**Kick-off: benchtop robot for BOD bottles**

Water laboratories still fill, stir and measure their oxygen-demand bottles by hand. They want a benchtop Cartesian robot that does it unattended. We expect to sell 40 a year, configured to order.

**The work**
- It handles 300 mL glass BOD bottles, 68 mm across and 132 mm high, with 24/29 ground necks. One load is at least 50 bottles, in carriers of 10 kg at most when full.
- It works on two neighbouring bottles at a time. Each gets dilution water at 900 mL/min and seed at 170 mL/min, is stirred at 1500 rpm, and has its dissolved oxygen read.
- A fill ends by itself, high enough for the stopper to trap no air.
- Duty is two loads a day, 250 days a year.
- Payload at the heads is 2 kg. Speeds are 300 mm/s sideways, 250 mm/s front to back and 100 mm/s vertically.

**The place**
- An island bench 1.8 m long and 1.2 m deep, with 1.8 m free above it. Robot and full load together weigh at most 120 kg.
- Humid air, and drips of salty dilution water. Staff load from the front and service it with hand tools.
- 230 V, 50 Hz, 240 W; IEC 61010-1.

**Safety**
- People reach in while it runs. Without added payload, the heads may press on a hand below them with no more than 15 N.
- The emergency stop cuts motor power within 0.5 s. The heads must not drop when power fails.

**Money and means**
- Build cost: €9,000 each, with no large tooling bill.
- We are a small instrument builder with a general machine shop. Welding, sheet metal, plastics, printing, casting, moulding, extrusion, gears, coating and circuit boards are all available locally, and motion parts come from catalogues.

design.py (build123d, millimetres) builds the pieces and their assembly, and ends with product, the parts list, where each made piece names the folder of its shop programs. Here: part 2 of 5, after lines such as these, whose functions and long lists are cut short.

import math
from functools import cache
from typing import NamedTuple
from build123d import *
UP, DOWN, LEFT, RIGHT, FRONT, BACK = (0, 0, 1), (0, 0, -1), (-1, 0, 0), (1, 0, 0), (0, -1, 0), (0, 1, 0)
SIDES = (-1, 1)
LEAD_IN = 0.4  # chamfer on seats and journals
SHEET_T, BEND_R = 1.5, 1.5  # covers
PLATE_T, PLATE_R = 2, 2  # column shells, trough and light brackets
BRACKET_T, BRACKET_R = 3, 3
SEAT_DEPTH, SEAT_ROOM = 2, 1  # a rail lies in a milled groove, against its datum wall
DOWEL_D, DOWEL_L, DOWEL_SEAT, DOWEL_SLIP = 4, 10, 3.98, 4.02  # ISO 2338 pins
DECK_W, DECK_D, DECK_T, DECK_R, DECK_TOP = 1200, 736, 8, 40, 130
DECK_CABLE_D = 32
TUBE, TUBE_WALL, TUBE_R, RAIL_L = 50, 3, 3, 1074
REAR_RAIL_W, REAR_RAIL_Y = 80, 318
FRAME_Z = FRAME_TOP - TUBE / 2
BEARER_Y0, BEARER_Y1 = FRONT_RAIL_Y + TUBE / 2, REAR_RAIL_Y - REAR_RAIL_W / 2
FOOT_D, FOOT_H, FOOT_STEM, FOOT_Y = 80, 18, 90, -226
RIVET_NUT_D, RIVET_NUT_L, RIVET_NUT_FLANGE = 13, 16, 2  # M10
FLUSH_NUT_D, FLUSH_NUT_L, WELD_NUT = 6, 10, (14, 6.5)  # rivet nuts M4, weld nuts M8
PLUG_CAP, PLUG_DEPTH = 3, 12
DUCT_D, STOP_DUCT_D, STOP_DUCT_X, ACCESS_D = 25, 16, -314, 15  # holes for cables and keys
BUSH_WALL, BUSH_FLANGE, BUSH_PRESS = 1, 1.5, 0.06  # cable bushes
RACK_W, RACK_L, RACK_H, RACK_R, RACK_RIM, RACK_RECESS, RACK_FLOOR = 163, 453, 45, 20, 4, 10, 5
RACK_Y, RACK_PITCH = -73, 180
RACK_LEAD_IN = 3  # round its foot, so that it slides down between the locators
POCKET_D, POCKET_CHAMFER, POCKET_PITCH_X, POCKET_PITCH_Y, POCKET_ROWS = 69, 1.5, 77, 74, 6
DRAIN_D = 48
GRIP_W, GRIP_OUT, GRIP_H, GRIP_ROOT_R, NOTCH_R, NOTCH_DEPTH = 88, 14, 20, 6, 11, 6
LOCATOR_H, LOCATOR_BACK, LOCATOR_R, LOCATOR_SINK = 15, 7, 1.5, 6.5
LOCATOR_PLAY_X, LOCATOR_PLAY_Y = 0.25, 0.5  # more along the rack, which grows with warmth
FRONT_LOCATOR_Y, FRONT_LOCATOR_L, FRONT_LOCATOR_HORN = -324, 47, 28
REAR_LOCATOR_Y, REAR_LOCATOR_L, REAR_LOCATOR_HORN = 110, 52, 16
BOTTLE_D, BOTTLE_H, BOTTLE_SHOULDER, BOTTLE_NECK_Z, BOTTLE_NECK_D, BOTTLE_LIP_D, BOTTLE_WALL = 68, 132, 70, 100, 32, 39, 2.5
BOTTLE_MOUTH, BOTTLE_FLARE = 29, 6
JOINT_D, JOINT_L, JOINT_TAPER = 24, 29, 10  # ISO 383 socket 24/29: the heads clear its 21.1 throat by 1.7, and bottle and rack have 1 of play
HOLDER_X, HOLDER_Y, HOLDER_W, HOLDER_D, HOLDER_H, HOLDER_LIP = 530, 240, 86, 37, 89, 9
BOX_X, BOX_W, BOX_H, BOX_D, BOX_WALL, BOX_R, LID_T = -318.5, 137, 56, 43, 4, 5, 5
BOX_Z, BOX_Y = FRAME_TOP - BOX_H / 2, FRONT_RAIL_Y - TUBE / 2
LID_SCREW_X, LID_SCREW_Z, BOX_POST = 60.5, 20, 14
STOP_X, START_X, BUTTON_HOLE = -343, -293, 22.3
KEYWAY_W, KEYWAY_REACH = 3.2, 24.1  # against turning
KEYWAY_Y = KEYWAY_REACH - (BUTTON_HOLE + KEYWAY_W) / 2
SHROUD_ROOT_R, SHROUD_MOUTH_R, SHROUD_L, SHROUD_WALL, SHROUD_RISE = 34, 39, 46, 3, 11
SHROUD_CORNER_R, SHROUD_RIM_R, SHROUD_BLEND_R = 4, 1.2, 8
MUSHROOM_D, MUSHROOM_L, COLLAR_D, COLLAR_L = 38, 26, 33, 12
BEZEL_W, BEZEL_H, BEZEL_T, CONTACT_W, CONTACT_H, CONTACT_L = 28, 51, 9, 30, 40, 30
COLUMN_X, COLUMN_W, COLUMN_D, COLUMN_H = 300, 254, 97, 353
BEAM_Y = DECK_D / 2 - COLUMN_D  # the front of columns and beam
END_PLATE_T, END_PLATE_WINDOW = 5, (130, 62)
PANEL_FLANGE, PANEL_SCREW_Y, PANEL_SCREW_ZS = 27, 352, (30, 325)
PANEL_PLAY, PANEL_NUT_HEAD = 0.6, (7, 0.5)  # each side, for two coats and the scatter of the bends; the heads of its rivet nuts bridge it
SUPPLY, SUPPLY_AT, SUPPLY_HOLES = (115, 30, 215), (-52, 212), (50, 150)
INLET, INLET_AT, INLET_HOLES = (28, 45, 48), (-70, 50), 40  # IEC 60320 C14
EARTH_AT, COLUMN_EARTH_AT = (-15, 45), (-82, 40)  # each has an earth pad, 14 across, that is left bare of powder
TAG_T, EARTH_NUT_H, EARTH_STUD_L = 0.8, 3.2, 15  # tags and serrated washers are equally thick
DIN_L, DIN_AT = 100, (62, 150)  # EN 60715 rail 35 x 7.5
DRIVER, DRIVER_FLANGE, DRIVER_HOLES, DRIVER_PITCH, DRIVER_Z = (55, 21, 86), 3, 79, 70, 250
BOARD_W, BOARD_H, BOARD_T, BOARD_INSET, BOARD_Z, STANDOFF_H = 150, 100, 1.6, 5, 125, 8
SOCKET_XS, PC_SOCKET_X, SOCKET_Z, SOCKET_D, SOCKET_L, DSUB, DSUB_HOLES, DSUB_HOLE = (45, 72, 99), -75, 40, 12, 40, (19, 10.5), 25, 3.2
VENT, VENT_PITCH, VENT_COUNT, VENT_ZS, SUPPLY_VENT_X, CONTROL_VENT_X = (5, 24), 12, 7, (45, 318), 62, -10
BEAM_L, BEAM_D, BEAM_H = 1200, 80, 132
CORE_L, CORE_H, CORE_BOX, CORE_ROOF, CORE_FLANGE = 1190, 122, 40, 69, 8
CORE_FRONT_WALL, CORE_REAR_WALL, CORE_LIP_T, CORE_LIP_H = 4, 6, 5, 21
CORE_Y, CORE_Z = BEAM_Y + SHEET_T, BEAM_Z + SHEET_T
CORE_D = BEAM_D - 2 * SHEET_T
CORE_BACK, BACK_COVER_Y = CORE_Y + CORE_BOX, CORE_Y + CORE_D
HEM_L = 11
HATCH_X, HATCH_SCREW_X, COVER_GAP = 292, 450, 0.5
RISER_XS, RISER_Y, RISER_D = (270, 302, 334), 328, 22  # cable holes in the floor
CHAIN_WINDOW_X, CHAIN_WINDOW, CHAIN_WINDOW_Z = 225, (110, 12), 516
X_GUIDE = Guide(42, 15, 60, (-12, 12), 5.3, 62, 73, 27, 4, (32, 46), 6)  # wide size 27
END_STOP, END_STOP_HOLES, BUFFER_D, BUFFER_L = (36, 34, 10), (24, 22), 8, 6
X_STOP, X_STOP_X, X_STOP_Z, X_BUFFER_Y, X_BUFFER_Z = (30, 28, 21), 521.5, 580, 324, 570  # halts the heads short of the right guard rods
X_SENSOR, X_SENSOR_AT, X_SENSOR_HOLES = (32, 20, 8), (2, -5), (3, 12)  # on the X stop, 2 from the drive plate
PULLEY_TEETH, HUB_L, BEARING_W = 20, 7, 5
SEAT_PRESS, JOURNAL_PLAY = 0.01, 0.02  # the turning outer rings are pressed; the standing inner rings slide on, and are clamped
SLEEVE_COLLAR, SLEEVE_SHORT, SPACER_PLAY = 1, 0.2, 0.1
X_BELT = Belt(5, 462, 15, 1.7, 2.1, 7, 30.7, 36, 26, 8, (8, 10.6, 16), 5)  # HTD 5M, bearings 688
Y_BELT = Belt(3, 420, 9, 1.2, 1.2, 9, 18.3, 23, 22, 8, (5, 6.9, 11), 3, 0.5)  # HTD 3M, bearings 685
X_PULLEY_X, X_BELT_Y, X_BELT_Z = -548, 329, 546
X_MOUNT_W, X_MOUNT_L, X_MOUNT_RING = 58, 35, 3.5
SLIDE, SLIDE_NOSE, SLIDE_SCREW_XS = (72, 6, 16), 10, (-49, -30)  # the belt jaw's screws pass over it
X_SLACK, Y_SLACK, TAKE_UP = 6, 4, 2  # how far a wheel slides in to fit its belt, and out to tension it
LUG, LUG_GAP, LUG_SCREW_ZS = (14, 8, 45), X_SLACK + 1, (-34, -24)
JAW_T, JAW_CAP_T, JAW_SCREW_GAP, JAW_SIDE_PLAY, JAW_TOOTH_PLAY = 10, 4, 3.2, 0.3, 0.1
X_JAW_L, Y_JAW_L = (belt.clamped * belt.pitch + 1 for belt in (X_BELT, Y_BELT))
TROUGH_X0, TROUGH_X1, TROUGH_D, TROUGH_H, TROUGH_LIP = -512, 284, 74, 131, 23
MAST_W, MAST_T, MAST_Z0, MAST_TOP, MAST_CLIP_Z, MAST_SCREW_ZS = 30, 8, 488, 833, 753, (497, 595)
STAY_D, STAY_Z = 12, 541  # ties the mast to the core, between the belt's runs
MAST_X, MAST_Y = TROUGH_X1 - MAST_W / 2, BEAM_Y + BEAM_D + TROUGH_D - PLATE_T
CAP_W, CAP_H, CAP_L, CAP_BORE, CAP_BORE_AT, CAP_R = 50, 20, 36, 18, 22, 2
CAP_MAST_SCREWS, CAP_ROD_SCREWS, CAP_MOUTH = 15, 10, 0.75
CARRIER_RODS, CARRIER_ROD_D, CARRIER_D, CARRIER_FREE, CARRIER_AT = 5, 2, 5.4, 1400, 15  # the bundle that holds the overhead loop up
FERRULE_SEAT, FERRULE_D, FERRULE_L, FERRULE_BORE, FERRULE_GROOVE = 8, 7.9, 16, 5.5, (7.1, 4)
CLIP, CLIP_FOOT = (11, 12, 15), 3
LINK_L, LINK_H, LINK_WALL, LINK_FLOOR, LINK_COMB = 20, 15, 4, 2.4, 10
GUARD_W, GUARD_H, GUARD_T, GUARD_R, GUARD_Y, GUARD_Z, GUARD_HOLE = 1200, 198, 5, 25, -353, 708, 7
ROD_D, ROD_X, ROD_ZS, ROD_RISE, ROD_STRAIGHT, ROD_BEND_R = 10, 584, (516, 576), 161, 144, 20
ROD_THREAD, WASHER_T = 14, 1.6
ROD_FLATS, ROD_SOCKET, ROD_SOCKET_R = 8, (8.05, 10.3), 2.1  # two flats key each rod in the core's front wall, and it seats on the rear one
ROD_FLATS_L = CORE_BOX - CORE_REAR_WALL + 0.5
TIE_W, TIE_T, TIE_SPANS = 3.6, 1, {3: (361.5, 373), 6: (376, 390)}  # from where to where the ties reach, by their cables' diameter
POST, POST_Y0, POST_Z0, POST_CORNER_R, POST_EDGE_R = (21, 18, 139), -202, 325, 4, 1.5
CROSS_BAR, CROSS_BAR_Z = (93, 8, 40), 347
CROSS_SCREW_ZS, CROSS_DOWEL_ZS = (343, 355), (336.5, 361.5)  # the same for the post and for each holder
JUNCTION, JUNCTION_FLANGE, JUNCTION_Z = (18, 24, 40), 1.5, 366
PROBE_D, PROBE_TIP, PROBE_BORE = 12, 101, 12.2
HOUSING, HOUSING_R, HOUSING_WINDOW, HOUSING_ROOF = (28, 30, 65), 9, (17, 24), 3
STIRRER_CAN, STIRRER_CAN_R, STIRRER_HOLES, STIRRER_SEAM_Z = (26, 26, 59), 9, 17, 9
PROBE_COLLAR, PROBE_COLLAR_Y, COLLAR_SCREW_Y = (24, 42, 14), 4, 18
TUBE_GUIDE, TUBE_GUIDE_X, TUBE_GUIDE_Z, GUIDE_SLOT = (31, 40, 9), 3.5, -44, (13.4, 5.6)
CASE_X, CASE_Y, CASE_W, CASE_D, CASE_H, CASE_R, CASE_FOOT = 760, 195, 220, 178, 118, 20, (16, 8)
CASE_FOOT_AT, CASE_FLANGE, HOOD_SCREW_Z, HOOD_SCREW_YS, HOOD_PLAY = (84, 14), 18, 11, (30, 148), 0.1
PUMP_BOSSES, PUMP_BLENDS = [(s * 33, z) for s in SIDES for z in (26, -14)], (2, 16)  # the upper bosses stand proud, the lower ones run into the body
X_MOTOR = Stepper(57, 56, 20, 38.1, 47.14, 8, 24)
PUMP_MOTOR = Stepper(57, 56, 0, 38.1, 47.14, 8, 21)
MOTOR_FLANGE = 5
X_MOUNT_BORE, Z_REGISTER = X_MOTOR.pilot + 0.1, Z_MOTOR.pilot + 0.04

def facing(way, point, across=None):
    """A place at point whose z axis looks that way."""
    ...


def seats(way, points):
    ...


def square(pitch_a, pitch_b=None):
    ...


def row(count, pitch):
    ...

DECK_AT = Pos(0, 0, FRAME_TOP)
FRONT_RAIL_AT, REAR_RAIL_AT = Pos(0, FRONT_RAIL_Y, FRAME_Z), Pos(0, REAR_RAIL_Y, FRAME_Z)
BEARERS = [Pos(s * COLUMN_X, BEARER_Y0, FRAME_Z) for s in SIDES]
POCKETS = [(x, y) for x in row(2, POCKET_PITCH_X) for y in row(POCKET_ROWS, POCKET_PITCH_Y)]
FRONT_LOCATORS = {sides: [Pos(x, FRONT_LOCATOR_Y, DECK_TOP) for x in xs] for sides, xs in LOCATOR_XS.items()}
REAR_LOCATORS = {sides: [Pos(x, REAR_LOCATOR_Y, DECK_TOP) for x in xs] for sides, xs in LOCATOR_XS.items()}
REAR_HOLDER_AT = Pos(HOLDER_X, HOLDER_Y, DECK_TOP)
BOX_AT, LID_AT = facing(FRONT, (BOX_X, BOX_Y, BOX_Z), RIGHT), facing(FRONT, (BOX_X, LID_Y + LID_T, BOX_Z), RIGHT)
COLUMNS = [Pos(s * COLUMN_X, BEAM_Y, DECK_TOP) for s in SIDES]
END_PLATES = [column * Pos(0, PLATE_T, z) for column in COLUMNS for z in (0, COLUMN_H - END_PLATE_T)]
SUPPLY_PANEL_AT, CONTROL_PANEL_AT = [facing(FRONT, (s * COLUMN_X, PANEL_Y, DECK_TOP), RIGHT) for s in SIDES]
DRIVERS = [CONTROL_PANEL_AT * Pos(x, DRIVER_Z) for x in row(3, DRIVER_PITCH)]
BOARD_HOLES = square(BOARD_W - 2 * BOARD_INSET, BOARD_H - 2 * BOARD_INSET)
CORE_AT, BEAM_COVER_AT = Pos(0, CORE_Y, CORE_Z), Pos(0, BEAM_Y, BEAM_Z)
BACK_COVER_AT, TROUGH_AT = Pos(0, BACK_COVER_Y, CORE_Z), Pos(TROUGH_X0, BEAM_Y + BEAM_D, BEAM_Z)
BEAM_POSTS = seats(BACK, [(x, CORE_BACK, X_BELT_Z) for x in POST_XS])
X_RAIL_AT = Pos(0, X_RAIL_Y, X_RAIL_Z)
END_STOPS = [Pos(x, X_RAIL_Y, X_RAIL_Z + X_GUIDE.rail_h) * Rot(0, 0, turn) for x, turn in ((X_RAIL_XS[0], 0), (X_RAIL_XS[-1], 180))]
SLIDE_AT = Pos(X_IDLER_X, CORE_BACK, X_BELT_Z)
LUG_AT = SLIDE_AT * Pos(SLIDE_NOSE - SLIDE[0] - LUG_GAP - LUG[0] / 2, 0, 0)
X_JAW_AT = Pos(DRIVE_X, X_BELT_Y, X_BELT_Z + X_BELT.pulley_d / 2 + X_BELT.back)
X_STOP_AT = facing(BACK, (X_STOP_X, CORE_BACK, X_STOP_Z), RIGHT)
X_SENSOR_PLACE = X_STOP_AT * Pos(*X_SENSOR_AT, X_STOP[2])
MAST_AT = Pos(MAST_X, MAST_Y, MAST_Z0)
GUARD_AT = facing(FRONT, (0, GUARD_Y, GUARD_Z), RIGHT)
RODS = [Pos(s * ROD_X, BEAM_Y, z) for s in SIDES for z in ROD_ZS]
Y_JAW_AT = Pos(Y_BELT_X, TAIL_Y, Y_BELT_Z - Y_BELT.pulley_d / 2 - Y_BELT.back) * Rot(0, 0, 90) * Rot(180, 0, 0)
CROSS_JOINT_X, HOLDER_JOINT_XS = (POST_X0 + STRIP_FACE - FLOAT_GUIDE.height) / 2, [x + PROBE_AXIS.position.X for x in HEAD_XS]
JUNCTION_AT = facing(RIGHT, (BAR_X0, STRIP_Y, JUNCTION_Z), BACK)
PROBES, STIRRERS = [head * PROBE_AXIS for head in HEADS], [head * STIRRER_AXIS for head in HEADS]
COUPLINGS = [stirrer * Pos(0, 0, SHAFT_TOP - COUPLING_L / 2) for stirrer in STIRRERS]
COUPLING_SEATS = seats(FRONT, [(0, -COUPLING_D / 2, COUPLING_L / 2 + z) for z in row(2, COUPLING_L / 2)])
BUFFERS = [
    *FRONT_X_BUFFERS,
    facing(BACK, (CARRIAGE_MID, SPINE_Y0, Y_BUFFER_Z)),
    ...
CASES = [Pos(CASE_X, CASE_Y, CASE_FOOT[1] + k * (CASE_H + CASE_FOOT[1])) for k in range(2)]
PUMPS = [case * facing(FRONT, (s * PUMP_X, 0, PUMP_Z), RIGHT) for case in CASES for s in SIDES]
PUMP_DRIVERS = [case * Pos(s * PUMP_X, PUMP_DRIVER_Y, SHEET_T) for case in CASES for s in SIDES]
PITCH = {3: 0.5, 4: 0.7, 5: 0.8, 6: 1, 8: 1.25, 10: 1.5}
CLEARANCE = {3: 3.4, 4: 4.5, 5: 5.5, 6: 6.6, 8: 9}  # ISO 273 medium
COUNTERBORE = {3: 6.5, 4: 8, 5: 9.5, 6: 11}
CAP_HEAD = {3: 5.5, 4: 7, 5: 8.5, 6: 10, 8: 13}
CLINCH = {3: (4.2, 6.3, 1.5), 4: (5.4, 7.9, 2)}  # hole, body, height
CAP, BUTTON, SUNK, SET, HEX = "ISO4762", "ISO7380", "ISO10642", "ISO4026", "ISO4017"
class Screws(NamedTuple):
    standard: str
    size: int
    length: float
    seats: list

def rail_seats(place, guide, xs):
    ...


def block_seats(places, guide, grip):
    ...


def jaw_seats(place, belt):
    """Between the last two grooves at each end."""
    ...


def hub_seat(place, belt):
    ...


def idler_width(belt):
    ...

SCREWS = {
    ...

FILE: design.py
    "Junction screw": Screws(CAP, 3, 6, [JUNCTION_AT * Pos(0, y, JUNCTION_FLANGE) for y in row(2, JUNCTION[2] - 8)]),
    "Probe holder screw": Screws(CAP, 4, 16, seats(BACK, [(x, POST_Y0, z) for x in HOLDER_JOINT_XS for z in CROSS_SCREW_ZS])),
    "Probe collar screw": Screws(CAP, 3, 16, [probe * facing(DOWN, (0, COLLAR_SCREW_Y, 3.4 - PROBE_COLLAR[2])) for probe in PROBES]),
    "Collar set screw": Screws(SET, 3, 6, [probe * facing(LEFT, (-PROBE_D / 2 - 6, 0, -PROBE_COLLAR[2] / 2)) for probe in PROBES]),
    "Guide set screw": Screws(SET, 3, 6, [probe * facing(LEFT, (-PROBE_D / 2 - 6, 0, TUBE_GUIDE_Z + TUBE_GUIDE[2] / 2)) for probe in PROBES]),
    "Coupling set screw": Screws(SET, 3, 3, [coupling * seat for coupling in COUPLINGS for seat in COUPLING_SEATS]),
    "Stirrer motor screw": Screws(CAP, 3, 6, [stirrer * facing(DOWN, (0, y, HOUSING[2] - HOUSING_ROOF)) for stirrer in STIRRERS for y in row(2, STIRRER_HOLES)]),
    "Pump motor screw": Screws(BUTTON, 4, 6, [pump * Pos(x, y) for pump in PUMPS for x, y in square(PUMP_MOTOR.holes)]),
    "Pump head screw": Screws(CAP, 4, 35, [pump * Pos(x, y, 30) for pump in PUMPS for x, y in PUMP_BOSSES]),
    "Hood screw": Screws(BUTTON, 3, 6, [case * facing((s, 0, 0), (s * CASE_W / 2, y, HOOD_SCREW_Z)) for case in CASES for s in SIDES for y in HOOD_SCREW_YS]),
}
LOCKED = {  # set with thread lock: they turn, shake, or clamp only a short length
    "X motor screw", "Y motor screw", "Z motor screw", "Pump motor screw", "Stirrer motor screw", "X idler screw", "Y idler screw", "Pulley clamp screw", "Pinion set screw",
    "Coupling set screw", "X jaw screw", "Y jaw screw", "Saddle screw", "Arm cover screw", "Cable rod screw", "Tool strip screw", "Guard rod screw",
    "Drive plate screw", "Drive jaw screw", "Float rail screw",
}


def behind(name, depth):
    """Places on the axes of those screws, that far under their heads, looking away from the heads."""
    return [seat * facing(DOWN, (0, 0, -depth)) for seat in SCREWS[name].seats]


PANEL_NUTS, PUMP_NUTS = behind("Panel screw", PLATE_T + PANEL_PLAY), behind("Pump head screw", 30 + SHEET_T)
LINK_NUTS = [seat * facing(DOWN, (0, 0, -LINK_FLOOR - (PLATE_T, BRACKET_T, SHEET_T, PLATE_T)[k // 2])) for k, seat in enumerate(SCREWS["Chain link screw"].seats)]
FLUSH_NUTS, WELD_NUTS = behind("Deck screw", DECK_T) + behind("Switch box screw", BOX_WALL), behind("Column bolt", TUBE_WALL + DECK_T + END_PLATE_T)
INLET_NUTS, HOOD_NUTS, PC_NUTS = behind("Inlet screw", 3 + SHEET_T), behind("Hood screw", HOOD_PLAY + 2 * SHEET_T), behind("PC socket screw", 1 + SHEET_T)
ON_STUDS = [  # a place on a sheet's inner face, and the thickness that its nut clamps
    *((SUPPLY_PANEL_AT * Pos(DIN_AT) * Pos(x, 0), 1) for x in row(2, DIN_L - 14)),
    *((place * Pos(0, y), DRIVER_FLANGE) for place in DRIVERS + PUMP_DRIVERS for y in row(2, DRIVER_HOLES)),
]
STUDS, STUD_NUTS = [place * Pos(0, 0, -SHEET_T) for place, _ in ON_STUDS], [place * Pos(0, 0, grip) for place, grip in ON_STUDS]
STAY_AT, STAY_L = behind("Mast stay screw", PLATE_T + MAST_T)[0], MAST_Y - MAST_T - CORE_BACK
# IEC 61010-1: the mains earth goes on the stud first, under a nut of its own, and the other bonds under a second nut. A serrated washer bites each bare pad, and one lies on each tag.
EARTH_PADS = [SUPPLY_PANEL_AT * Pos(EARTH_AT), COLUMNS[0] * Pos(*COLUMN_EARTH_AT, END_PLATE_T)]
EARTH_TAGS = [EARTH_PADS[0] * Pos(0, 0, TAG_T), EARTH_PADS[0] * Pos(0, 0, 3 * TAG_T + EARTH_NUT_H) * Rot(0, 0, 90), EARTH_PADS[1] * Pos(0, 0, TAG_T)]
STANDOFFS = [CONTROL_PANEL_AT * Pos(x, BOARD_Z + y, -SHEET_T) for x, y in BOARD_HOLES]
EARTH_STUD_AT = SUPPLY_PANEL_AT * Pos(*EARTH_AT, -SHEET_T)
HOLDER_INSERTS, COLLAR_INSERTS = (
    [seat * Pos(0, 0, -grip) for seat in SCREWS[name].seats] for name, grip in (("Probe holder screw", CROSS_BAR[1]), ("Probe collar screw", PROBE_COLLAR[2] - 3.4)))


# ---- Features that many pieces share
BOTTOM, TOP = (Align.CENTER, Align.CENTER, Align.MIN), (Align.CENTER, Align.CENTER, Align.MAX)
BASE_EDGE = (Align.CENTER, Align.MIN)


def seen_from(origin, places):
    return Locations(*(origin.inverse() * place for place in places))


def bore(d, depth, align=TOP):
    Cylinder(d / 2, depth, align=align, mode=Mode.SUBTRACT)


def clear(origin, *names, sink=0, d=None):
    """Clearance holes for those screws in the piece at origin, countersunk to suit, or counterbored that deep."""
    for screws in map(SCREWS.get, names):
        with seen_from(origin, screws.seats):
            bore(d or CLEARANCE[screws.size], screws.length)
            if screws.standard == SUNK:
                Cone(screws.size / 2, 1.15 * screws.size, 0.65 * screws.size, align=TOP, mode=Mode.SUBTRACT)
            if sink:
                bore(COUNTERBORE[screws.size], sink, BOTTOM)


def tap(origin, *names, through=None):
    """Threads for those screws: blind, two pitches past the tip and drilled two more, or through to that far past the tip."""
    for screws in map(SCREWS.get, names):
        with seen_from(origin, screws.seats):
            threaded(screws.size, screws.length, through)


def threaded(size, length, through=None):
    if through is None:
        bore(size - PITCH[size], length + 4 * PITCH[size])
    bore(size, length + (2 * PITCH[size] if through is None else through))


def dowel_seats(origin, dowels):
    with seen_from(origin, dowels):
        Cylinder(DOWEL_SEAT / 2, 2 * DOWEL_L, mode=Mode.SUBTRACT)


def slip_holes(origin, dowels):
    with seen_from(origin, dowels):
        bore(DOWEL_SLIP, DOWEL_L + 1, BOTTOM)


def folded(middle, thickness, radius):
    """The section of a folded sheet along its middle line; radius is inside the bends."""
    with BuildSketch() as section:
        with BuildLine():
            FilletPolyline(middle, radius=[r + thickness / 2 for r in radius] if isinstance(radius, list) else radius + thickness / 2)
        trace(line_width=thickness)
    return section.sketch


def outline(points, radius):
    """A polygon with round corners."""
    with BuildSketch() as shape:
        Polygon(*points, align=None)
        fillet(shape.vertices(), radius)
    return Sketch([face if face.normal_at().Z > 0 else -face for face in shape.faces()])


# ---- Deck and frame
def make_deck():
    with BuildPart() as part:
        with BuildSketch() as plan:
            Rectangle(DECK_W, DECK_D)
            fillet(plan.vertices().group_by(Axis.Y)[0], DECK_R)
            with Locations(*((s * COLUMN_X, REAR_RAIL_Y) for s in SIDES)):
                Circle(DECK_CABLE_D / 2, mode=Mode.SUBTRACT)
        extrude(amount=DECK_T)
        clear(DECK_AT, "Deck screw", "Column bolt")
        tap(DECK_AT, "Locator screw", "Rear holder screw", through=2)
    return part.part


def box_section(width):
    with BuildSketch() as section:
        RectangleRounded(width, TUBE, TUBE_R)
        Rectangle(width - 2 * TUBE_WALL, TUBE - 2 * TUBE_WALL, mode=Mode.SUBTRACT)
    return section.sketch


def make_front_rail():
    with BuildPart() as part:
        extrude(Plane.YZ * box_section(TUBE), RAIL_L / 2, both=True)
        with Locations(facing(FRONT, (STOP_DUCT_X, -TUBE / 2, 0))):
            bore(STOP_DUCT_D, TUBE)
        clear(FRONT_RAIL_AT, "Deck screw", "Switch box screw", d=FLUSH_NUT_D)
    return part.part


def make_rear_rail():
    """Carries the columns, and is the duct between them."""
    with BuildPart() as part:
        extrude(Plane.YZ * box_section(REAR_RAIL_W), RAIL_L / 2, both=True)
        with Locations(*((s * COLUMN_X, 0, TUBE / 2) for s in SIDES)):
            bore(DUCT_D, TUBE_WALL)
        with Locations(facing(FRONT, (-COLUMN_X, -REAR_RAIL_W / 2, 0))):
            bore(DUCT_D, TUBE_WALL)
        with Locations(*((s * COLUMN_X, 0, -TUBE / 2) for s in SIDES)):
            bore(RIVET_NUT_D, TUBE_WALL, BOTTOM)
        clear(REAR_RAIL_AT, "Column bolt")
        with seen_from(REAR_RAIL_AT, SCREWS["Column bolt"].seats):
            bore(ACCESS_D, TUBE, BOTTOM)
    return part.part


def make_bearer():
    with BuildPart() as part:
        extrude(Plane.XZ * box_section(TUBE), BEARER_Y1 - BEARER_Y0, dir=BACK)
        with Locations((0, FOOT_Y - BEARER_Y0, -TUBE / 2)):
            bore(RIVET_NUT_D, TUBE_WALL, BOTTOM)
        clear(BEARERS[0], "Deck screw", d=FLUSH_NUT_D)
    return part.part


def make_tube_plug(width):
    """Its ribs are left off."""
    with BuildPart() as part:
        with BuildSketch():
            RectangleRounded(width, TUBE, TUBE_R)
        extrude(amount=PLUG_CAP)
        with BuildSketch():
            RectangleRounded(width - 2 * TUBE_WALL, TUBE - 2 * TUBE_WALL, 1)
            Rectangle(width - 2 * TUBE_WALL - 4, TUBE - 2 * TUBE_WALL - 4, mode=Mode.SUBTRACT)
        extrude(amount=-PLUG_DEPTH)
    return part.part


def make_cable_bush(hole, length, span=0):
    """Lines a hole, or a slot of that span between its centres."""
    with BuildPart() as part:
        for d, amount, mode in ((hole + 2 * BUSH_FLANGE, BUSH_FLANGE, Mode.ADD), (hole + BUSH_PRESS, -length, Mode.ADD), (hole - 2 * BUSH_WALL, length, Mode.SUBTRACT)):
            with BuildSketch():
                SlotCenterToCenter(span, d) if span else Circle(d / 2)
            extrude(amount=amount, both=mode == Mode.SUBTRACT, mode=mode)
    return part.part


def make_rivet_nut(size, d, length, head_d, head_t):
    """Without the bulge that setting raises behind the wall."""
    with BuildPart() as part:
        Cylinder(d / 2, length, align=BOTTOM)
        Cylinder(head_d / 2, head_t, align=TOP)
        Hole(size / 2)
    return part.part


def make_levelling_foot():
    with BuildPart() as part:
        with BuildSketch(Plane.XZ) as profile:
            Polygon((0, 0), (FOOT_D / 2, 0), (FOOT_D / 2, 7), (FOOT_D / 2 - 8, 8), (FOOT_D / 2 - 9, 11), (FOOT_D / 2 - 17, 12), (FOOT_D / 2 - 18, 15),
                    (14, FOOT_H), (5, FOOT_H), (5, FOOT_STEM), (0, FOOT_STEM), align=None)
            fillet(profile.vertices().group_by(Axis.X)[-1], 2)
        revolve(axis=Axis.Z)
        with BuildSketch(Plane.XY.offset(FOOT_H)):
            RegularPolygon(7, 6, major_radius=False)
        extrude(amount=7)
    return part.part

# ---- On the deck
def make_rack():
    with BuildPart() as part:
        with BuildSketch():
            RectangleRounded(RACK_W, RACK_L, RACK_R)
        extrude(amount=RACK_H - GRIP_H)
        chamfer(part.edges().group_by(Axis.Z)[0], RACK_LEAD_IN)
        with BuildSketch(Plane.XY.offset(RACK_H - GRIP_H)) as top:
            RectangleRounded(RACK_W, RACK_L, RACK_R)
            Rectangle(GRIP_W, RACK_L + 2 * GRIP_OUT)
            with Locations((0, NOTCH_DEPTH - NOTCH_R - GRIP_OUT - RACK_L / 2)):
                Circle(NOTCH_R, mode=Mode.SUBTRACT)
            fillet([v for v in top.vertices() if abs(abs(v.X) - GRIP_W / 2) + abs(abs(v.Y) - RACK_L / 2) < 0.01], GRIP_ROOT_R)
            fillet([v for v in top.vertices() if abs(v.Y) > RACK_L / 2 + GRIP_OUT - 0.01], 2)
        extrude(amount=GRIP_H)
        with BuildSketch(Plane.XY.offset(RACK_H)):
            RectangleRounded(RACK_W - 2 * RACK_RIM, RACK_L - 2 * RACK_RIM, RACK_R - RACK_RIM)
        extrude(amount=-RACK_RECESS, mode=Mode.SUBTRACT)
        with Locations(*((x, y, RACK_H - RACK_RECESS) for x, y in POCKETS)):
            bore(POCKET_D, RACK_H - RACK_RECESS - RACK_FLOOR)
            Cone(POCKET_D / 2, POCKET_D / 2 + POCKET_CHAMFER, POCKET_CHAMFER, align=TOP, mode=Mode.SUBTRACT)
            bore(DRAIN_D, RACK_H)
    return part.part


def locator(sides, place, length, horn):
    """A block that takes the corners of the racks on those sides."""
    left, right = (s * (horn if s in sides else LOCATOR_BACK) for s in SIDES)
    with BuildPart() as part:
        with BuildSketch() as plan:
            with Locations((left, 0)):
                Rectangle(right - left, length, align=Align.MIN)
            with Locations(*((s * RACK_PITCH / 2, RACK_Y - place.position.Y) for s in sides)):
                RectangleRounded(RACK_W + 2 * LOCATOR_PLAY_X, RACK_L + 2 * LOCATOR_PLAY_Y, RACK_R + LOCATOR_PLAY_X, mode=Mode.SUBTRACT)
            fillet([v for v in plan.vertices() if min(abs(v.X - left), abs(v.X - right), abs(v.Y), abs(v.Y - length)) < 0.01], LOCATOR_R)
        extrude(amount=LOCATOR_H)
        clear(place, "Locator screw", sink=LOCATOR_SINK)
    return part.part


def make_front_locator(sides):
    return locator(sides, FRONT_LOCATORS[sides][0], FRONT_LOCATOR_L, FRONT_LOCATOR_HORN)


def make_rear_locator(sides):
    return locator(sides, REAR_LOCATORS[sides][0], REAR_LOCATOR_L, REAR_LOCATOR_HORN)


def make_bottle():
    body, neck, wall = BOTTLE_D / 2, BOTTLE_NECK_D / 2, BOTTLE_WALL
    socket = [((JOINT_D - depth / JOINT_TAPER) / 2, BOTTLE_H - depth) for depth in (BOTTLE_FLARE, JOINT_L)]
    with BuildPart() as part:
        with BuildSketch(Plane.XZ):
            with BuildLine():
                FilletPolyline((0, 0), (body, 0), (body, BOTTLE_SHOULDER), (neck, BOTTLE_NECK_Z), (neck, BOTTLE_H - 8), (BOTTLE_LIP_D / 2, BOTTLE_H - 4),
                               (BOTTLE_LIP_D / 2, BOTTLE_H), (BOTTLE_MOUTH / 2, BOTTLE_H), *socket, (body - wall, BOTTLE_SHOULDER - 1),
                               (body - wall, wall), (0, wall), radius=[5, 22, 6, 3, 1.5, 1.5, 1, 3, 1, 20, 3])
                Line((0, wall), (0, 0))
            make_face()
        revolve(axis=Axis.Z)
    return part.part


def make_rear_holder():
    """An open pocket in the deck's rear corner, beyond the heads' reach: back, sides with lips, and a foot."""
    x, t = HOLDER_W / 2 - SHEET_T / 2, SHEET_T
    half = [(x - HOLDER_LIP + t / 2, t / 2 - HOLDER_D), (x, t / 2 - HOLDER_D), (x, -t / 2)]
    with BuildPart() as part:
        extrude(Pos(0, 0, t + BEND_R) * folded([(-a, b) for a, b in half] + half[::-1], t, BEND_R), HOLDER_H - t - BEND_R, dir=UP)
        extrude(Plane.YZ * folded([(-t / 2, 10), (-t / 2, t / 2), (-HOLDER_D, t / 2)], t, BEND_R), HOLDER_W / 2 - HOLDER_LIP - 1, both=True)
        clear(REAR_HOLDER_AT, "Rear holder screw")
    return part.part


# ---- Switch box
def make_switch_box():
    a, b = BOX_W / 2 - BOX_WALL, BOX_H / 2 - BOX_WALL
    c, d = BOX_W / 2 - BOX_POST, BOX_H / 2 - BOX_POST
    with BuildPart() as part:
        with BuildSketch():
            RectangleRounded(BOX_W, BOX_H, BOX_R)
            with Locations((STOP_DUCT_X - BOX_X, FRAME_Z - BOX_Z)):
                Circle(STOP_DUCT_D / 2, mode=Mode.SUBTRACT)
        extrude(amount=BOX_D)
        with BuildSketch(Plane.XY.offset(BOX_WALL)):
            RectangleRounded(2 * a, 2 * d, 7)
            RectangleRounded(2 * c, 2 * b, 7)
        extrude(amount=BOX_D, mode=Mode.SUBTRACT)
        clear(BOX_AT, "Switch box screw")
        tap(BOX_AT, "Switch lid screw")
    return part.part


def button_hole(play=0):
    with BuildSketch() as hole:
        Circle(BUTTON_HOLE / 2 - play)
        with Locations((0, KEYWAY_Y / 2)):
            SlotCenterToCenter(KEYWAY_Y, KEYWAY_W - 2 * play, rotation=90)
    return hole.sketch


def make_switch_lid():
    with BuildPart() as part:
        with BuildSketch():
            RectangleRounded(BOX_W, BOX_H, BOX_R)
            with Locations(*((x - BOX_X, 0) for x in (STOP_X, START_X))):
                add(button_hole(), mode=Mode.SUBTRACT)
        extrude(amount=LID_T)
        clear(LID_AT, "Switch lid screw")
    return part.part


def trough_shape(radius):
    with BuildSketch() as shape:
        with BuildLine():
            ThreePointArc((-radius, 0), (0, -radius), (radius, 0))
            Polyline((radius, 0), (radius, SHROUD_RISE), (-radius, SHROUD_RISE), (-radius, 0))
        make_face()
    return shape.sketch


def make_stop_shroud():
    with BuildPart() as part:
        loft([trough_shape(SHROUD_ROOT_R), Pos(0, 0, SHROUD_L) * trough_shape(SHROUD_MOUTH_R)], ruled=True)
        loft([Pos(0, 0, z) * trough_shape(r - SHROUD_WALL) for z, r in ((SHROUD_WALL, SHROUD_ROOT_R), (SHROUD_L, SHROUD_MOUTH_R))], ruled=True, mode=Mode.SUBTRACT)
        fillet([edge for edge in part.edges().group_by(Axis.Z)[-1] if edge.center().Y > SHROUD_RISE - 0.01], SHROUD_CORNER_R)
        fillet(part.edges().group_by(Axis.Z)[-1].filter_by(lambda edge: edge.length > 2 * SHROUD_WALL), SHROUD_RIM_R)
        with BuildSketch() as back:
            add(trough_shape(SHROUD_ROOT_R))
            Circle(BOX_H / 2 - 3)
            fillet([v for v in back.vertices() if v.Y > SHROUD_RISE - 0.01 and abs(v.X) < SHROUD_ROOT_R - 1], SHROUD_BLEND_R)
        extrude(amount=SHROUD_WALL)
        extrude(button_hole(), SHROUD_WALL, mode=Mode.SUBTRACT)
    return part.part


def make_stop_collar():
    with BuildPart() as part:
        with Locations((0, 0, SHROUD_WALL)):
            Cylinder(COLLAR_D / 2, COLLAR_L, align=BOTTOM)
            Cylinder(11, SHROUD_WALL + LID_T + 10, align=TOP)
        extrude(Pos(0, 0, SHROUD_WALL) * button_hole(0.15), -SHROUD_WALL - LID_T + 1)
    return part.part


def make_stop_mushroom():
    with BuildPart() as part:
        Cylinder(MUSHROOM_D / 2, MUSHROOM_L, align=BOTTOM)
        fillet(part.edges().sort_by(Axis.Z)[-1], 3)
    return part.part


def make_button_bezel():
    with BuildPart() as part:
        with BuildSketch():
            SlotOverall(BEZEL_H, BEZEL_W, rotation=90)
        extrude(amount=BEZEL_T)
        fillet(part.edges().group_by(Axis.Z)[-1], 3)
        Cylinder(11, LID_T + 10, align=TOP)
        extrude(button_hole(0.15), 1 - LID_T)
    return part.part


def make_button_key():
    with BuildPart() as part:
        with BuildSketch():
            SlotOverall(BEZEL_H - 10, BEZEL_W - 10, rotation=90)
            split(bisect_by=Plane.XZ.offset(-4), keep=Keep.BOTTOM)
        extrude(amount=2.5)
    return part.part


def make_button_lamp():
    with BuildPart() as part:
        Box(BEZEL_W - 10, 7, 2, align=BOTTOM)
    return part.part


def make_contact_block():
    with BuildPart() as part:
        Box(CONTACT_W, CONTACT_H, CONTACT_L, align=TOP)
        bore(22, 10)
    return part.part


# ---- Columns and what they hold
def make_column_shell():
    x, t = COLUMN_W / 2 - PLATE_T / 2, PLATE_T
    with BuildPart() as part:
        extrude(folded([(-x, COLUMN_D), (-x, t / 2), (x, t / 2), (x, COLUMN_D)], t, PLATE_R), COLUMN_H, dir=UP)
        clear(COLUMNS[0], "Panel screw")
    return part.part


def make_column_plate():
    """Foot and head of a column: one plate with both hole patterns."""
    with BuildPart() as part:
        with BuildSketch() as plan:
            Rectangle(COLUMN_W - 2 * PLATE_T, COLUMN_D - PLATE_T, align=BASE_EDGE)
            fillet(plan.vertices().group_by(Axis.Y)[0], PLATE_R)
            with Locations((0, END_PLATE_WINDOW[1] / 2 + 11)):
                RectangleRounded(*END_PLATE_WINDOW, 10, mode=Mode.SUBTRACT)
        extrude(amount=END_PLATE_T)
        clear(END_PLATES[0], "Column bolt")
        tap(END_PLATES[0], "Earth screw", through=END_PLATE_T)
        clear(END_PLATES[1], "Beam screw")
    return part.part


def stud_holes(origin):
    with seen_from(origin, STUDS):
        bore(3, SHEET_T, BOTTOM)


def panel(place, vent_x):
    """A column's back, as a tray with vents, and with rivet nuts in its sides."""
    x, t = COLUMN_W / 2 - PLATE_T - PANEL_PLAY - SHEET_T / 2, SHEET_T
    section = folded([(-x, PANEL_FLANGE - t), (-x, -t / 2), (x, -t / 2), (x, PANEL_FLANGE - t)], t, BEND_R)
    with BuildPart() as part:
        extrude(Plane.XZ.offset(-END_PLATE_T - 1) * section, COLUMN_H - 2 * END_PLATE_T - 2, dir=BACK)
        with BuildSketch():
            with Locations(*((vent_x + x, y) for x in row(VENT_COUNT, VENT_PITCH) for y in VENT_ZS)):
                SlotOverall(VENT[1], VENT[0], rotation=90)
        extrude(amount=-t, mode=Mode.SUBTRACT)
        clear(place, "Panel screw", d=FLUSH_NUT_D)
        stud_holes(place)
    return part.part


def make_supply_panel():
    with BuildPart() as part:
        add(panel(SUPPLY_PANEL_AT, SUPPLY_VENT_X))
        with BuildSketch():
            with Locations(INLET_AT):
                Rectangle(INLET[0] + 0.6, INLET[2] + 0.6)
            with Locations(EARTH_AT):
                Circle(2)
        extrude(amount=-SHEET_T, mode=Mode.SUBTRACT)
        clear(SUPPLY_PANEL_AT, "Supply screw")
        clear(SUPPLY_PANEL_AT, "Inlet screw", d=CLINCH[3][0])
    return part.part


def make_control_panel():
    with BuildPart() as part:
        add(panel(CONTROL_PANEL_AT, CONTROL_VENT_X))
        with BuildSketch():
            with Locations(*((x, SOCKET_Z) for x in SOCKET_XS)):
                Circle(SOCKET_D / 2 + 0.2)
            with Locations((PC_SOCKET_X, SOCKET_Z)):
                Rectangle(DSUB[0] + 0.6, DSUB[1] + 0.6)
            with Locations(*((x, BOARD_Z + y) for x, y in BOARD_HOLES)):
                Circle(2.1)
        extrude(amount=-SHEET_T, mode=Mode.SUBTRACT)
        clear(CONTROL_PANEL_AT, "PC socket screw", d=DSUB_HOLE)
    return part.part


def make_control_board():
    with BuildPart() as part:
        with BuildSketch():
            Rectangle(BOARD_W, BOARD_H)
            with Locations(*BOARD_HOLES):
                Circle(1.6, mode=Mode.SUBTRACT)
        extrude(amount=BOARD_T)
    return part.part


def make_power_supply():
    w, h, length = SUPPLY
    with BuildPart() as part:
        Box(w, length, h, align=BOTTOM)
        with Locations((0, -length / 2, h)):  # the step with the terminal strip
            Box(w - 4, 32, 20, mode=Mode.SUBTRACT)
        with GridLocations(*SUPPLY_HOLES, 2, 2):
            bore(4, 6, BOTTOM)
    return part.part


def make_mains_inlet():
    w, depth, h = INLET
    with BuildPart() as part:
        with BuildSketch():
            RectangleRounded(INLET_HOLES + 10, h + 10, 4)
            with GridLocations(INLET_HOLES, 0, 2, 1):
                Circle(CLEARANCE[3] / 2, mode=Mode.SUBTRACT)
        extrude(amount=-3)
        Box(w, h, depth + SHEET_T, align=BOTTOM)
        with Locations((0, -11, -3)):
            Box(24, 19, 16, align=BOTTOM, mode=Mode.SUBTRACT)
        with Locations((0, 15, -3)):  # rocker
            Box(19, 11, 3, align=TOP)
    return part.part


def make_earth_tag():
    with BuildPart() as part:
        with BuildSketch():
            Circle(4)
            Rectangle(5, 24)
            Circle(2.15, mode=Mode.SUBTRACT)
        extrude(amount=TAG_T)
    return part.part


def make_din_rail():
    with BuildPart() as part:
        extrude(Plane.YZ * folded([(-17.5, 7), (-13, 7), (-13, 0.5), (13, 0.5), (13, 7), (17.5, 7)], 1, 0.5), DIN_L / 2, both=True)
        with seen_from(SUPPLY_PANEL_AT * Pos(DIN_AT), STUD_NUTS[:2]):
            Hole(CLEARANCE[3] / 2)
    return part.part


def make_din_module(size):
    """A housing that hooks behind the rail's lips, with a terminal step at each end."""
    w, depth, h = size
    with BuildPart() as part:
        with BuildSketch(Plane.YZ):
            Polygon((0, 7.5), (17.5, 7.5), (17.5, 6.5), (15.5, 6.5), (15.5, 3), (h / 2, 3), (h / 2, depth - 14), (h / 4, depth - 14), (h / 4, depth), (0, depth), align=None)
            mirror(about=Plane.YZ)
        extrude(amount=w / 2, both=True)
    return part.part


def make_stepper_driver():
    w, h, length = DRIVER
    with BuildPart() as part:
        Box(w, length, DRIVER_FLANGE, align=BOTTOM)
        Box(w, length - 18, h, align=BOTTOM)
        with GridLocations(0, DRIVER_HOLES, 1, 2):
            Hole(CLEARANCE[3] / 2)
    return part.part


def make_panel_connector():
    """An M12 panel socket with its keyed plug screwed on."""
    with BuildPart() as part:
        with BuildSketch():
            RegularPolygon(8, 6, major_radius=False)
        extrude(amount=3)
        Cylinder(SOCKET_D / 2, 12, align=TOP)
        Cylinder(7, SOCKET_L - 12, align=BOTTOM)
        with Locations((0, 0, SOCKET_L - 12)):
            Cone(7, 4, 12, align=BOTTOM)
    return part.part


def make_pc_socket():
    with BuildPart() as part:
        with BuildSketch():
            RectangleRounded(DSUB_HOLES + 6, 12.5, 1)
            with GridLocations(DSUB_HOLES, 0, 2, 1):
                Circle(DSUB_HOLE / 2, mode=Mode.SUBTRACT)
        extrude(amount=-1)
        Box(*DSUB, 10, align=BOTTOM)
        with BuildSketch():
            Trapezoid(17, 8.4, 80)
        extrude(amount=-7)
    return part.part


# ---- Beam
def core_section():
    """A closed box; its roof overhangs for the rail, and its floor runs on as the bottom of the belt channel."""
    f, lip, ceiling = CORE_FLANGE, CORE_D - CORE_LIP_T, CORE_H - SEAT_DEPTH - CORE_FLANGE
    with BuildSketch() as section:
        add(outline([(0, 0), (CORE_D, 0), (CORE_D, CORE_LIP_H), (lip, CORE_LIP_H), (lip, f), (CORE_BOX, f), (CORE_BOX, ceiling),
                     (CORE_ROOF, ceiling), (CORE_ROOF, CORE_H), (0, CORE_H)], 1.8))
        with Locations((CORE_FRONT_WALL, f)):
            RectangleRounded(CORE_BOX - CORE_FRONT_WALL - CORE_REAR_WALL, ceiling - f, 2, align=Align.MIN, mode=Mode.SUBTRACT)
    return section.sketch


def risers(origin):
    """Cable holes from the right column into the belt channel."""
    with seen_from(origin, [Pos(x, RISER_Y, CORE_Z + CORE_FLANGE) for x in RISER_XS]):
        bore(RISER_D, CORE_FLANGE + SHEET_T)


def make_beam_core():
    with BuildPart() as part:
        extrude(Plane.YZ * core_section(), CORE_L / 2, both=True)
        with seen_from(CORE_AT, [X_RAIL_AT * Pos(0, SEAT_ROOM / 2)]):  # the rail's seat; its front wall is the datum
            Box(CORE_L, X_GUIDE.rail_w + SEAT_ROOM, SEAT_DEPTH, align=BOTTOM, mode=Mode.SUBTRACT)
        tap(CORE_AT, "X rail screw", "End stop screw", "Beam screw", "X motor screw", "Idler slide screw", "Tension lug screw", "X stop screw",
            "Back cover lip screw", "Trough screw", "Mast stay screw", through=2)
        with seen_from(CORE_AT, BEAM_POSTS):
            bore(4, CORE_REAR_WALL)
        clear(CORE_AT, "Guard rod screw")
        with BuildSketch(Plane.XZ):
            with Locations(*((rod.position.X, rod.position.Z - CORE_Z) for rod in RODS)):
                RectangleRounded(*ROD_SOCKET, ROD_SOCKET_R)
        extrude(amount=-CORE_FRONT_WALL, mode=Mode.SUBTRACT)
        risers(CORE_AT)
    return part.part


def make_beam_cover():
    """The white front, with the ends and the underside folded from it."""
    x, t, bend = BEAM_L / 2 - SHEET_T / 2, SHEET_T, SHEET_T + BEND_R
    with BuildPart() as part:
        extrude(Pos(0, 0, bend) * folded([(-x, BEAM_D), (-x, t / 2), (x, t / 2), (x, BEAM_D)], t, BEND_R), BEAM_H - bend, dir=UP)
        extrude(Plane.YZ * folded([(t / 2, 10), (t / 2, t / 2), (BEAM_D, t / 2)], t, BEND_R), BEAM_L / 2 - bend - t, both=True)
        clear(BEAM_COVER_AT, "Beam screw")
        with seen_from(BEAM_COVER_AT, [rod * facing(FRONT, (0, 0, 0)) for rod in RODS]):
            bore(ROD_D + 1, t)
        risers(BEAM_COVER_AT)
    return part.part


def back_sheet(left, right):
    """Closes the belt channel between those places along the beam. Its upper edge is hemmed outward, for the cables that pass it."""
    t, r = SHEET_T, BEND_R + SHEET_T / 2
    top = BEAM_H - SHEET_T - t - BEND_R
    with BuildPart() as part:
        with BuildSketch(Plane.YZ.offset(left + COVER_GAP)):
            with BuildLine():
                Line((t / 2, 0), (t / 2, top))
                hem = JernArc((t / 2, top), (0, 1), r, -180)
                Line(hem @ 1, hem @ 1 - (0, HEM_L - t - BEND_R))
            trace(line_width=t)
        extrude(amount=right - left - 2 * COVER_GAP, dir=RIGHT)
        clear(BACK_COVER_AT, "Back cover screw", "Back cover lip screw", "Trough screw")
    return part.part


def make_belt_hatch():
    """Comes off alone, to tension the X belt or to reach the X home sensor."""
    return back_sheet(HATCH_X, BEAM_L / 2 - SHEET_T)


def make_back_cover():
    with BuildPart() as part:
        add(back_sheet(SHEET_T - BEAM_L / 2, HATCH_X))
        with BuildSketch(Plane.XZ):
            with Locations((X_PULLEY_X, X_BELT_Z - CORE_Z - 4)):
                RectangleRounded(X_MOTOR.frame + 3, X_MOTOR.frame + 11, 3)
            with Locations((CHAIN_WINDOW_X, CHAIN_WINDOW_Z - CORE_Z)):
                SlotOverall(*CHAIN_WINDOW)
        extrude(amount=-SHEET_T, mode=Mode.SUBTRACT)
        clear(BACK_COVER_AT, "Mast stay screw", d=STAY_D + 1)
    return part.part


def make_chain_trough():
    t = PLATE_T
    with BuildPart() as part:
        extrude(Plane.YZ * folded([(t / 2, TROUGH_LIP), (t / 2, t / 2), (TROUGH_D - t / 2, t / 2), (TROUGH_D - t / 2, TROUGH_H)], t, PLATE_R), TROUGH_X1 - TROUGH_X0, dir=RIGHT)
        clear(TROUGH_AT, "Trough screw", "Mast screw", "Mast stay screw", "Chain link screw")
        with seen_from(TROUGH_AT, SCREWS["Trough screw"].seats):
            bore(10, TROUGH_D, BOTTOM)
    return part.part


def make_mast():
    with BuildPart() as part:
        with BuildSketch():
            Rectangle(MAST_W, MAST_T, align=(Align.CENTER, Align.MAX))
        extrude(amount=MAST_TOP - MAST_Z0)
        clear(MAST_AT, "Mast cap screw", "Mast stay screw")
        tap(MAST_AT, "Mast screw", "Clip screw", through=MAST_T)
    return part.part


def make_cable_cap():
    """Leads the strands at one end of the overhead loop, and holds its carrier upright; the mast takes one pair of its threads, the cable rod the other."""
    with BuildPart() as part:
        with BuildSketch():
            SlotOverall(CAP_W, CAP_H)
        extrude(amount=CAP_L)
        fillet(part.edges().group_by(Axis.Z)[-1], CAP_R)
        with Locations(facing(BACK, (0, CAP_H / 2, CAP_BORE_AT))):
            CounterSinkHole(CAP_BORE / 2, CAP_BORE / 2 + CAP_MOUTH, counter_sink_angle=90)
        with Locations(facing(BACK, (CARRIER_AT, CAP_H / 2, CAP_BORE_AT))):
            bore(FERRULE_SEAT, FERRULE_L)
        with Locations(facing(RIGHT, (CAP_W / 2, 0, CAP_BORE_AT))):
            bore(3, CAP_W / 2 - CARRIER_AT)
        with Locations(*seats(DOWN, [*((x, 0, 0) for x in row(2, CAP_MAST_SCREWS)), *((0, y, 0) for y in row(2, CAP_ROD_SCREWS))])):
            threaded(3, 8)
    return part.part


def make_carrier_ferrule():
    """The carrier's rods are potted in it, and a set screw in its groove keeps it in the cap."""
    root, width = FERRULE_GROOVE
    with BuildPart() as part:
        Cylinder(FERRULE_D / 2, FERRULE_L, align=BOTTOM)
        with BuildSketch(Plane.XY.offset(FERRULE_L - CAP_H / 2)):
            Circle(FERRULE_D / 2)
            Circle(root / 2, mode=Mode.SUBTRACT)
        extrude(amount=width / 2, both=True, mode=Mode.SUBTRACT)
        with Locations((0, 0, FERRULE_L)):
            CounterSinkHole(FERRULE_BORE / 2, FERRULE_BORE / 2 + LEAD_IN, counter_sink_angle=90)
    return part.part


def make_carrier_end():
    """The potted end of the bundle, as one round rod."""
    with BuildPart() as part:
        Cylinder(CARRIER_D / 2, FERRULE_L, align=BOTTOM)
    return part.part


def make_cable_tie(d):
    """Round the hanger's upright and the cables of that diameter; its head is left off."""
    start, end = TIE_SPANS[d]
    with BuildPart() as part:
        with BuildSketch():
            with Locations(((BRACKET_T - d) / 2, 0)):
                RectangleRounded(BRACKET_T + d + 2 * TIE_T, end - start + 2 * TIE_T, TIE_T)
                Rectangle(BRACKET_T + d, end - start, mode=Mode.SUBTRACT)
        extrude(amount=TIE_W / 2, both=True)
    return part.part


def make_cable_clip():
    out, w, h = CLIP
    with BuildPart() as part:
        Box(w, h, out, align=BOTTOM)
        fillet(part.edges().filter_by(Axis.X).group_by(Axis.Z)[-1], 2)
        with Locations((0, 0, CLIP_FOOT)):
            Box(w, h - 6, out - CLIP_FOOT - 2.5, align=BOTTOM, mode=Mode.SUBTRACT)
            bore(6.2, out, BOTTOM)
            bore(CLEARANCE[3], CLIP_FOOT)
    return part.part


def make_chain_link(chain, place):
    """Open on top; its separator keeps the thin leads from the motor cables, and all are tied to its comb."""
    with BuildPart() as part:
        Box(LINK_L, chain.inside + 2 * LINK_WALL, LINK_H, align=BOTTOM)
        with Locations((0, 0, LINK_FLOOR)):
            Box(LINK_L, chain.inside, LINK_H, align=BOTTOM, mode=Mode.SUBTRACT)
        with Locations((0, chain.separator)):
            Box(LINK_L, 1.2, LINK_H - LINK_FLOOR, align=BOTTOM)
        with Locations(((LINK_L + LINK_COMB) / 2, 0)), GridLocations(0, 5, 1, chain.inside // 5):
            Box(LINK_COMB, 3, LINK_FLOOR, align=BOTTOM)
        clear(place, "Chain link screw")
    return part.part


def make_guard():
    with BuildPart() as part:
        with BuildSketch():
            RectangleRounded(GUARD_W, GUARD_H, GUARD_R)
        extrude(amount=GUARD_T)
        clear(GUARD_AT, "Guard screw", d=GUARD_HOLE)
    return part.part


ROD_PATH = [(0, CORE_BACK - CORE_REAR_WALL - BEAM_Y, 0), (0, -ROD_STRAIGHT, 0), (0, GUARD_Y - BEAM_Y + ROD_STRAIGHT, ROD_RISE), (0, GUARD_Y - BEAM_Y + WASHER_T, ROD_RISE)]


def make_guard_rod():
    with BuildPart() as part:
        with BuildLine():
            FilletPolyline(ROD_PATH, radius=ROD_BEND_R)
        with BuildSketch(Plane(ROD_PATH[0], z_dir=FRONT)):
            Circle(ROD_D / 2)
        sweep()
        with Locations(ROD_PATH[0]), GridLocations(ROD_FLATS + ROD_D, 0, 2, 1):
            Box(ROD_D, ROD_FLATS_L, ROD_D, align=(Align.CENTER, Align.MAX, Align.CENTER), mode=Mode.SUBTRACT)
        with Locations(facing(BACK, ROD_PATH[0]), facing(FRONT, ROD_PATH[-1])):
            threaded(6, ROD_THREAD)
    return part.part


# ---- Guides, motors and belts
def rail_section(guide, play=0):
    with BuildSketch() as section:
        Rectangle(guide.rail_w + 2 * play, guide.rail_h + play, align=BASE_EDGE)
        with Locations(*((s * (guide.rail_w / 2 + play), 0.7 * guide.rail_h) for s in SIDES)):
            Circle(guide.rail_h / 9, mode=Mode.SUBTRACT)
    return section.sketch


def make_rail(guide, length, size, xs):
    with BuildPart() as part:
        extrude(Plane.YZ * rail_section(guide), length / 2, both=True)
        with Locations(*rail_seats(Location(), guide, xs)):
            bore(size + 0.5, guide.rail_h)
            bore(CAP_HEAD[size] + 0.5, guide.sink, BOTTOM)
    return part.part


def make_block(guide, size):
    with BuildPart() as part:
        with Locations((0, 0, guide.gap)):
            Box(guide.block_l - 14, guide.block_w, guide.height - guide.gap, align=BOTTOM)
            Box(guide.block_l, guide.block_w - 1, guide.height - guide.gap - 0.5, align=BOTTOM)  # end caps with wipers
        extrude(Plane.YZ * rail_section(guide, 0.05), guide.block_l, both=True, mode=Mode.SUBTRACT)
        with Locations(*block_seats([Location()], guide, 0)):
            bore(size, guide.depth)
    return part.part


def rotor_size(motor):
    return 0.64 * motor.frame, motor.length - 18


def make_stepper_case(motor, hole):
    """Face at z = 0, shaft toward +z, connector toward -y."""
    rotor_d, rotor_l = rotor_size(motor)
    with BuildPart() as part:
        with BuildSketch() as face:
            Rectangle(motor.frame, motor.frame)
            chamfer(face.vertices(), 4 if motor.frame < 50 else 2)
        extrude(amount=-motor.length - motor.tail)
        if motor.frame > 50:
            with Locations((0, 0, -MOTOR_FLANGE)), GridLocations(motor.frame, motor.frame, 2, 2):
                Box(19, 19, motor.length + motor.tail, align=TOP, mode=Mode.SUBTRACT)
        Cylinder(motor.pilot / 2, 1.6, align=BOTTOM)
        with Locations((0, -motor.frame / 2, -motor.length - motor.tail)):
            Box(26, 16, 16, align=BOTTOM)
        with GridLocations(motor.holes, motor.holes, 2, 2):
            bore(hole, MOTOR_FLANGE)
        with Locations((0, 0, 1.6)):
            bore(motor.shaft + 0.1, motor.length)
        with Locations((0, 0, -8.8)):
            bore(rotor_d + 0.4, rotor_l + 0.4)
    return part.part


def make_stepper_rotor(motor):
    rotor_d, rotor_l = rotor_size(motor)
    with BuildPart() as part:
        with Locations((0, 0, motor.reach)):
            Cylinder(motor.shaft / 2, motor.reach + motor.length - 3, align=TOP)
        with Locations((0, 0, -9)):
            Cylinder(rotor_d / 2, rotor_l, align=TOP)
        with Locations((0, -motor.shaft / 2, 4)):  # flat
            Box(motor.shaft, 1, motor.reach, align=BOTTOM, mode=Mode.SUBTRACT)
    return part.part


def toothed_wheel(belt):
    """About the middle of its belt, between two flanges."""
    half = belt.width / 2 + 1
    with BuildPart() as part:
        with BuildSketch():
            Circle(belt.pulley_d / 2)
            with PolarLocations(belt.pulley_d / 2 - 0.11 * belt.pitch, PULLEY_TEETH):
                Circle(0.31 * belt.pitch, mode=Mode.SUBTRACT)
        extrude(amount=half, both=True)
        with Locations(*((0, 0, s * (half + 0.5)) for s in SIDES)):
            Cylinder(belt.flange_d / 2, 1)
    return part.part


def make_pulley(belt):
    """With a slit clamping hub toward -z."""
    with BuildPart() as part:
        add(toothed_wheel(belt))
        with Locations((0, 0, -idler_width(belt) / 2)):
            Cylinder(belt.hub_d / 2, HUB_L, align=TOP)
            Box(belt.hub_d, 1, HUB_L, align=(Align.MIN, Align.CENTER, Align.MAX), mode=Mode.SUBTRACT)
        Hole(belt.shaft / 2)
        with Locations(hub_seat(Location(), belt)):
            bore(6, belt.hub_d, BOTTOM)
            bore(CLEARANCE[3], 3.5)
            bore(3, belt.hub_d)
    return part.part


def journal_d(belt):
    return belt.bearing[0] - JOURNAL_PLAY


def make_idler(belt):
    seat = belt.bearing[2] - SEAT_PRESS
    with BuildPart() as part:
        add(toothed_wheel(belt))
        Hole(belt.bearing[2] / 2 - 1)
        with Locations(*(facing((0, 0, s), (0, 0, s * idler_width(belt) / 2)) for s in SIDES)):
            CounterSinkHole(seat / 2, seat / 2 + LEAD_IN, BEARING_W, counter_sink_angle=90)
    return part.part


def make_idler_sleeve(belt):
    """The idler's axle. It ends short of the second bearing's face, so that the screw clamps both inner rings and their spacer against its collar."""
    half, journal, collar = idler_width(belt) / 2, journal_d(belt), belt.bearing[1]
    with BuildPart() as part:
        with Locations((0, 0, -half)):
            Cylinder(collar / 2, SLEEVE_COLLAR, align=TOP)
            Cylinder(journal / 2, 2 * half - SLEEVE_SHORT, align=BOTTOM)
        chamfer(part.edges().sort_by(Axis.Z)[-1], 0.3)
        Hole(belt.screw / 2 + 0.1)
    return part.part


def make_idler_spacer(belt):
    """Stands between the inner rings. It is faced to the web between its idler's seats, so that the clamp puts no load on the balls."""
    with BuildPart() as part:
        Cylinder(belt.bearing[1] / 2, idler_width(belt) - 2 * BEARING_W)
        Hole((belt.bearing[0] + SPACER_PLAY) / 2)
    return part.part


def make_ring(inside, outside, width):
    with BuildPart() as part:
        Cylinder(outside / 2, width, align=BOTTOM)
        Hole(inside / 2)
    return part.part


def make_belt(belt, span):
    """From one wheel's axis toward +x; its teeth are left off."""
    with BuildPart() as part:
        with BuildSketch():
            with Locations((span / 2, 0)):
                SlotCenterToCenter(span, belt.pulley_d + 2 * belt.back)
                SlotCenterToCenter(span, belt.pulley_d, mode=Mode.SUBTRACT)
        extrude(amount=belt.width / 2, both=True)
    return part.part


def make_belt_jaw(belt, length, place, screws, fixing):
    with BuildPart() as part:
        Box(length, belt.width + 14, JAW_T, align=BOTTOM)
        tap(place, screws, through=JAW_T)
        tap(place, fixing)
    return part.part


def groove_width(belt):
    return belt.pitch / 2 + 0.7


def make_jaw_cap(belt, length):
    """Seats on the jaw at both sides of the belt; it has a groove for every tooth that lies under it."""
    with BuildPart() as part:
        Box(length, belt.width + 14, belt.back + JAW_CAP_T, align=TOP)
        Box(length, belt.width + 2 * JAW_SIDE_PLAY, belt.back, align=TOP, mode=Mode.SUBTRACT)
        with GridLocations(belt.pitch, 0, belt.clamped, 1):
            Box(groove_width(belt), belt.width + 14, belt.back + belt.tooth + JAW_TOOTH_PLAY, align=TOP, mode=Mode.SUBTRACT)
        with Locations(*jaw_seats(Location(), belt)):
            bore(CLEARANCE[3], belt.back + JAW_CAP_T)
    return part.part


def make_x_jaw():
    return make_belt_jaw(X_BELT, X_JAW_L, X_JAW_AT, "X jaw screw", "Drive jaw screw")


def make_y_jaw():
    return make_belt_jaw(Y_BELT, Y_JAW_L, Y_JAW_AT, "Y jaw screw", "Carriage jaw screw")


def make_x_motor_mount():
    """A ring that centres the motor by its pilot, on four posts; between them the belt drops over the pulley, and a key reaches the hub."""
    with BuildPart() as part:
        with BuildSketch():
            RectangleRounded(X_MOUNT_W, X_MOUNT_W, 3)
            Circle(X_MOUNT_BORE / 2, mode=Mode.SUBTRACT)
        extrude(amount=X_MOUNT_L)
        with BuildSketch(Plane.XY.offset(X_MOUNT_RING)):
            Rectangle(X_MOUNT_W, X_BELT.flange_d)
            Rectangle(X_BELT.flange_d, X_MOUNT_W)
        extrude(amount=X_MOUNT_L, mode=Mode.SUBTRACT)
        with GridLocations(X_MOTOR.holes, X_MOTOR.holes, 2, 2):
            Hole(CLEARANCE[4] / 2)
    return part.part

def make_idler_slide():
    length, t, w = SLIDE
    with BuildPart() as part:
        with BuildSketch(Plane.XZ):
            with Locations((SLIDE_NOSE - length / 2, 0)):
                RectangleRounded(length, w, 1)
            with Locations(*((x + (X_SLACK - TAKE_UP) / 2, 0) for x in SLIDE_SCREW_XS)):
                SlotCenterToCenter(X_SLACK + TAKE_UP, CLEARANCE[4], mode=Mode.SUBTRACT)
        extrude(amount=-t)
        tap(SLIDE_AT, "X idler screw", through=2)
    return part.part


def make_tension_lug():
    with BuildPart() as part:
        with Locations((0, 0, 5)):
            Box(*LUG, align=(Align.CENTER, Align.MIN, Align.MAX))
        clear(LUG_AT, "Tension lug screw")
        tap(LUG_AT, "X tension screw", through=0)
    return part.part


def buffer_threads(origin):
    with seen_from(origin, BUFFERS):
        threaded(3, 5)


def make_end_stop():
    """Keeps the blocks on the rail; the left one carries two buffers."""
    with BuildPart() as part:
        with BuildSketch():
            RectangleRounded(*END_STOP[:2], 2)
            with GridLocations(*END_STOP_HOLES, 2, 2):
                Circle(CLEARANCE[5] / 2, mode=Mode.SUBTRACT)
        extrude(amount=END_STOP[2])
        clear(END_STOPS[0], "End stop screw", sink=END_STOP[2])
        buffer_threads(END_STOPS[0])
    return part.part


def make_x_stop():
    """Stands in the belt channel: its two buffers meet the belt jaw, and it carries the X home sensor."""
    with BuildPart() as part:
        Box(*X_STOP, align=(Align.MIN, Align.CENTER, Align.MIN))
        clear(X_STOP_AT, "X stop screw", sink=X_STOP[2])
        tap(X_STOP_AT, "X sensor screw")
        buffer_threads(X_STOP_AT)
    return part.part


def make_x_sensor():
    with BuildPart() as part:
        with BuildSketch():
            RectangleRounded(*X_SENSOR[:2], 2)
        extrude(amount=X_SENSOR[2])
        clear(X_SENSOR_PLACE, "X sensor screw")
    return part.part


def make_buffer():
    with BuildPart() as part:
        Cylinder(BUFFER_D / 2, BUFFER_L, align=BOTTOM)
        Cylinder(1.5, 5, align=TOP)
    return part.part
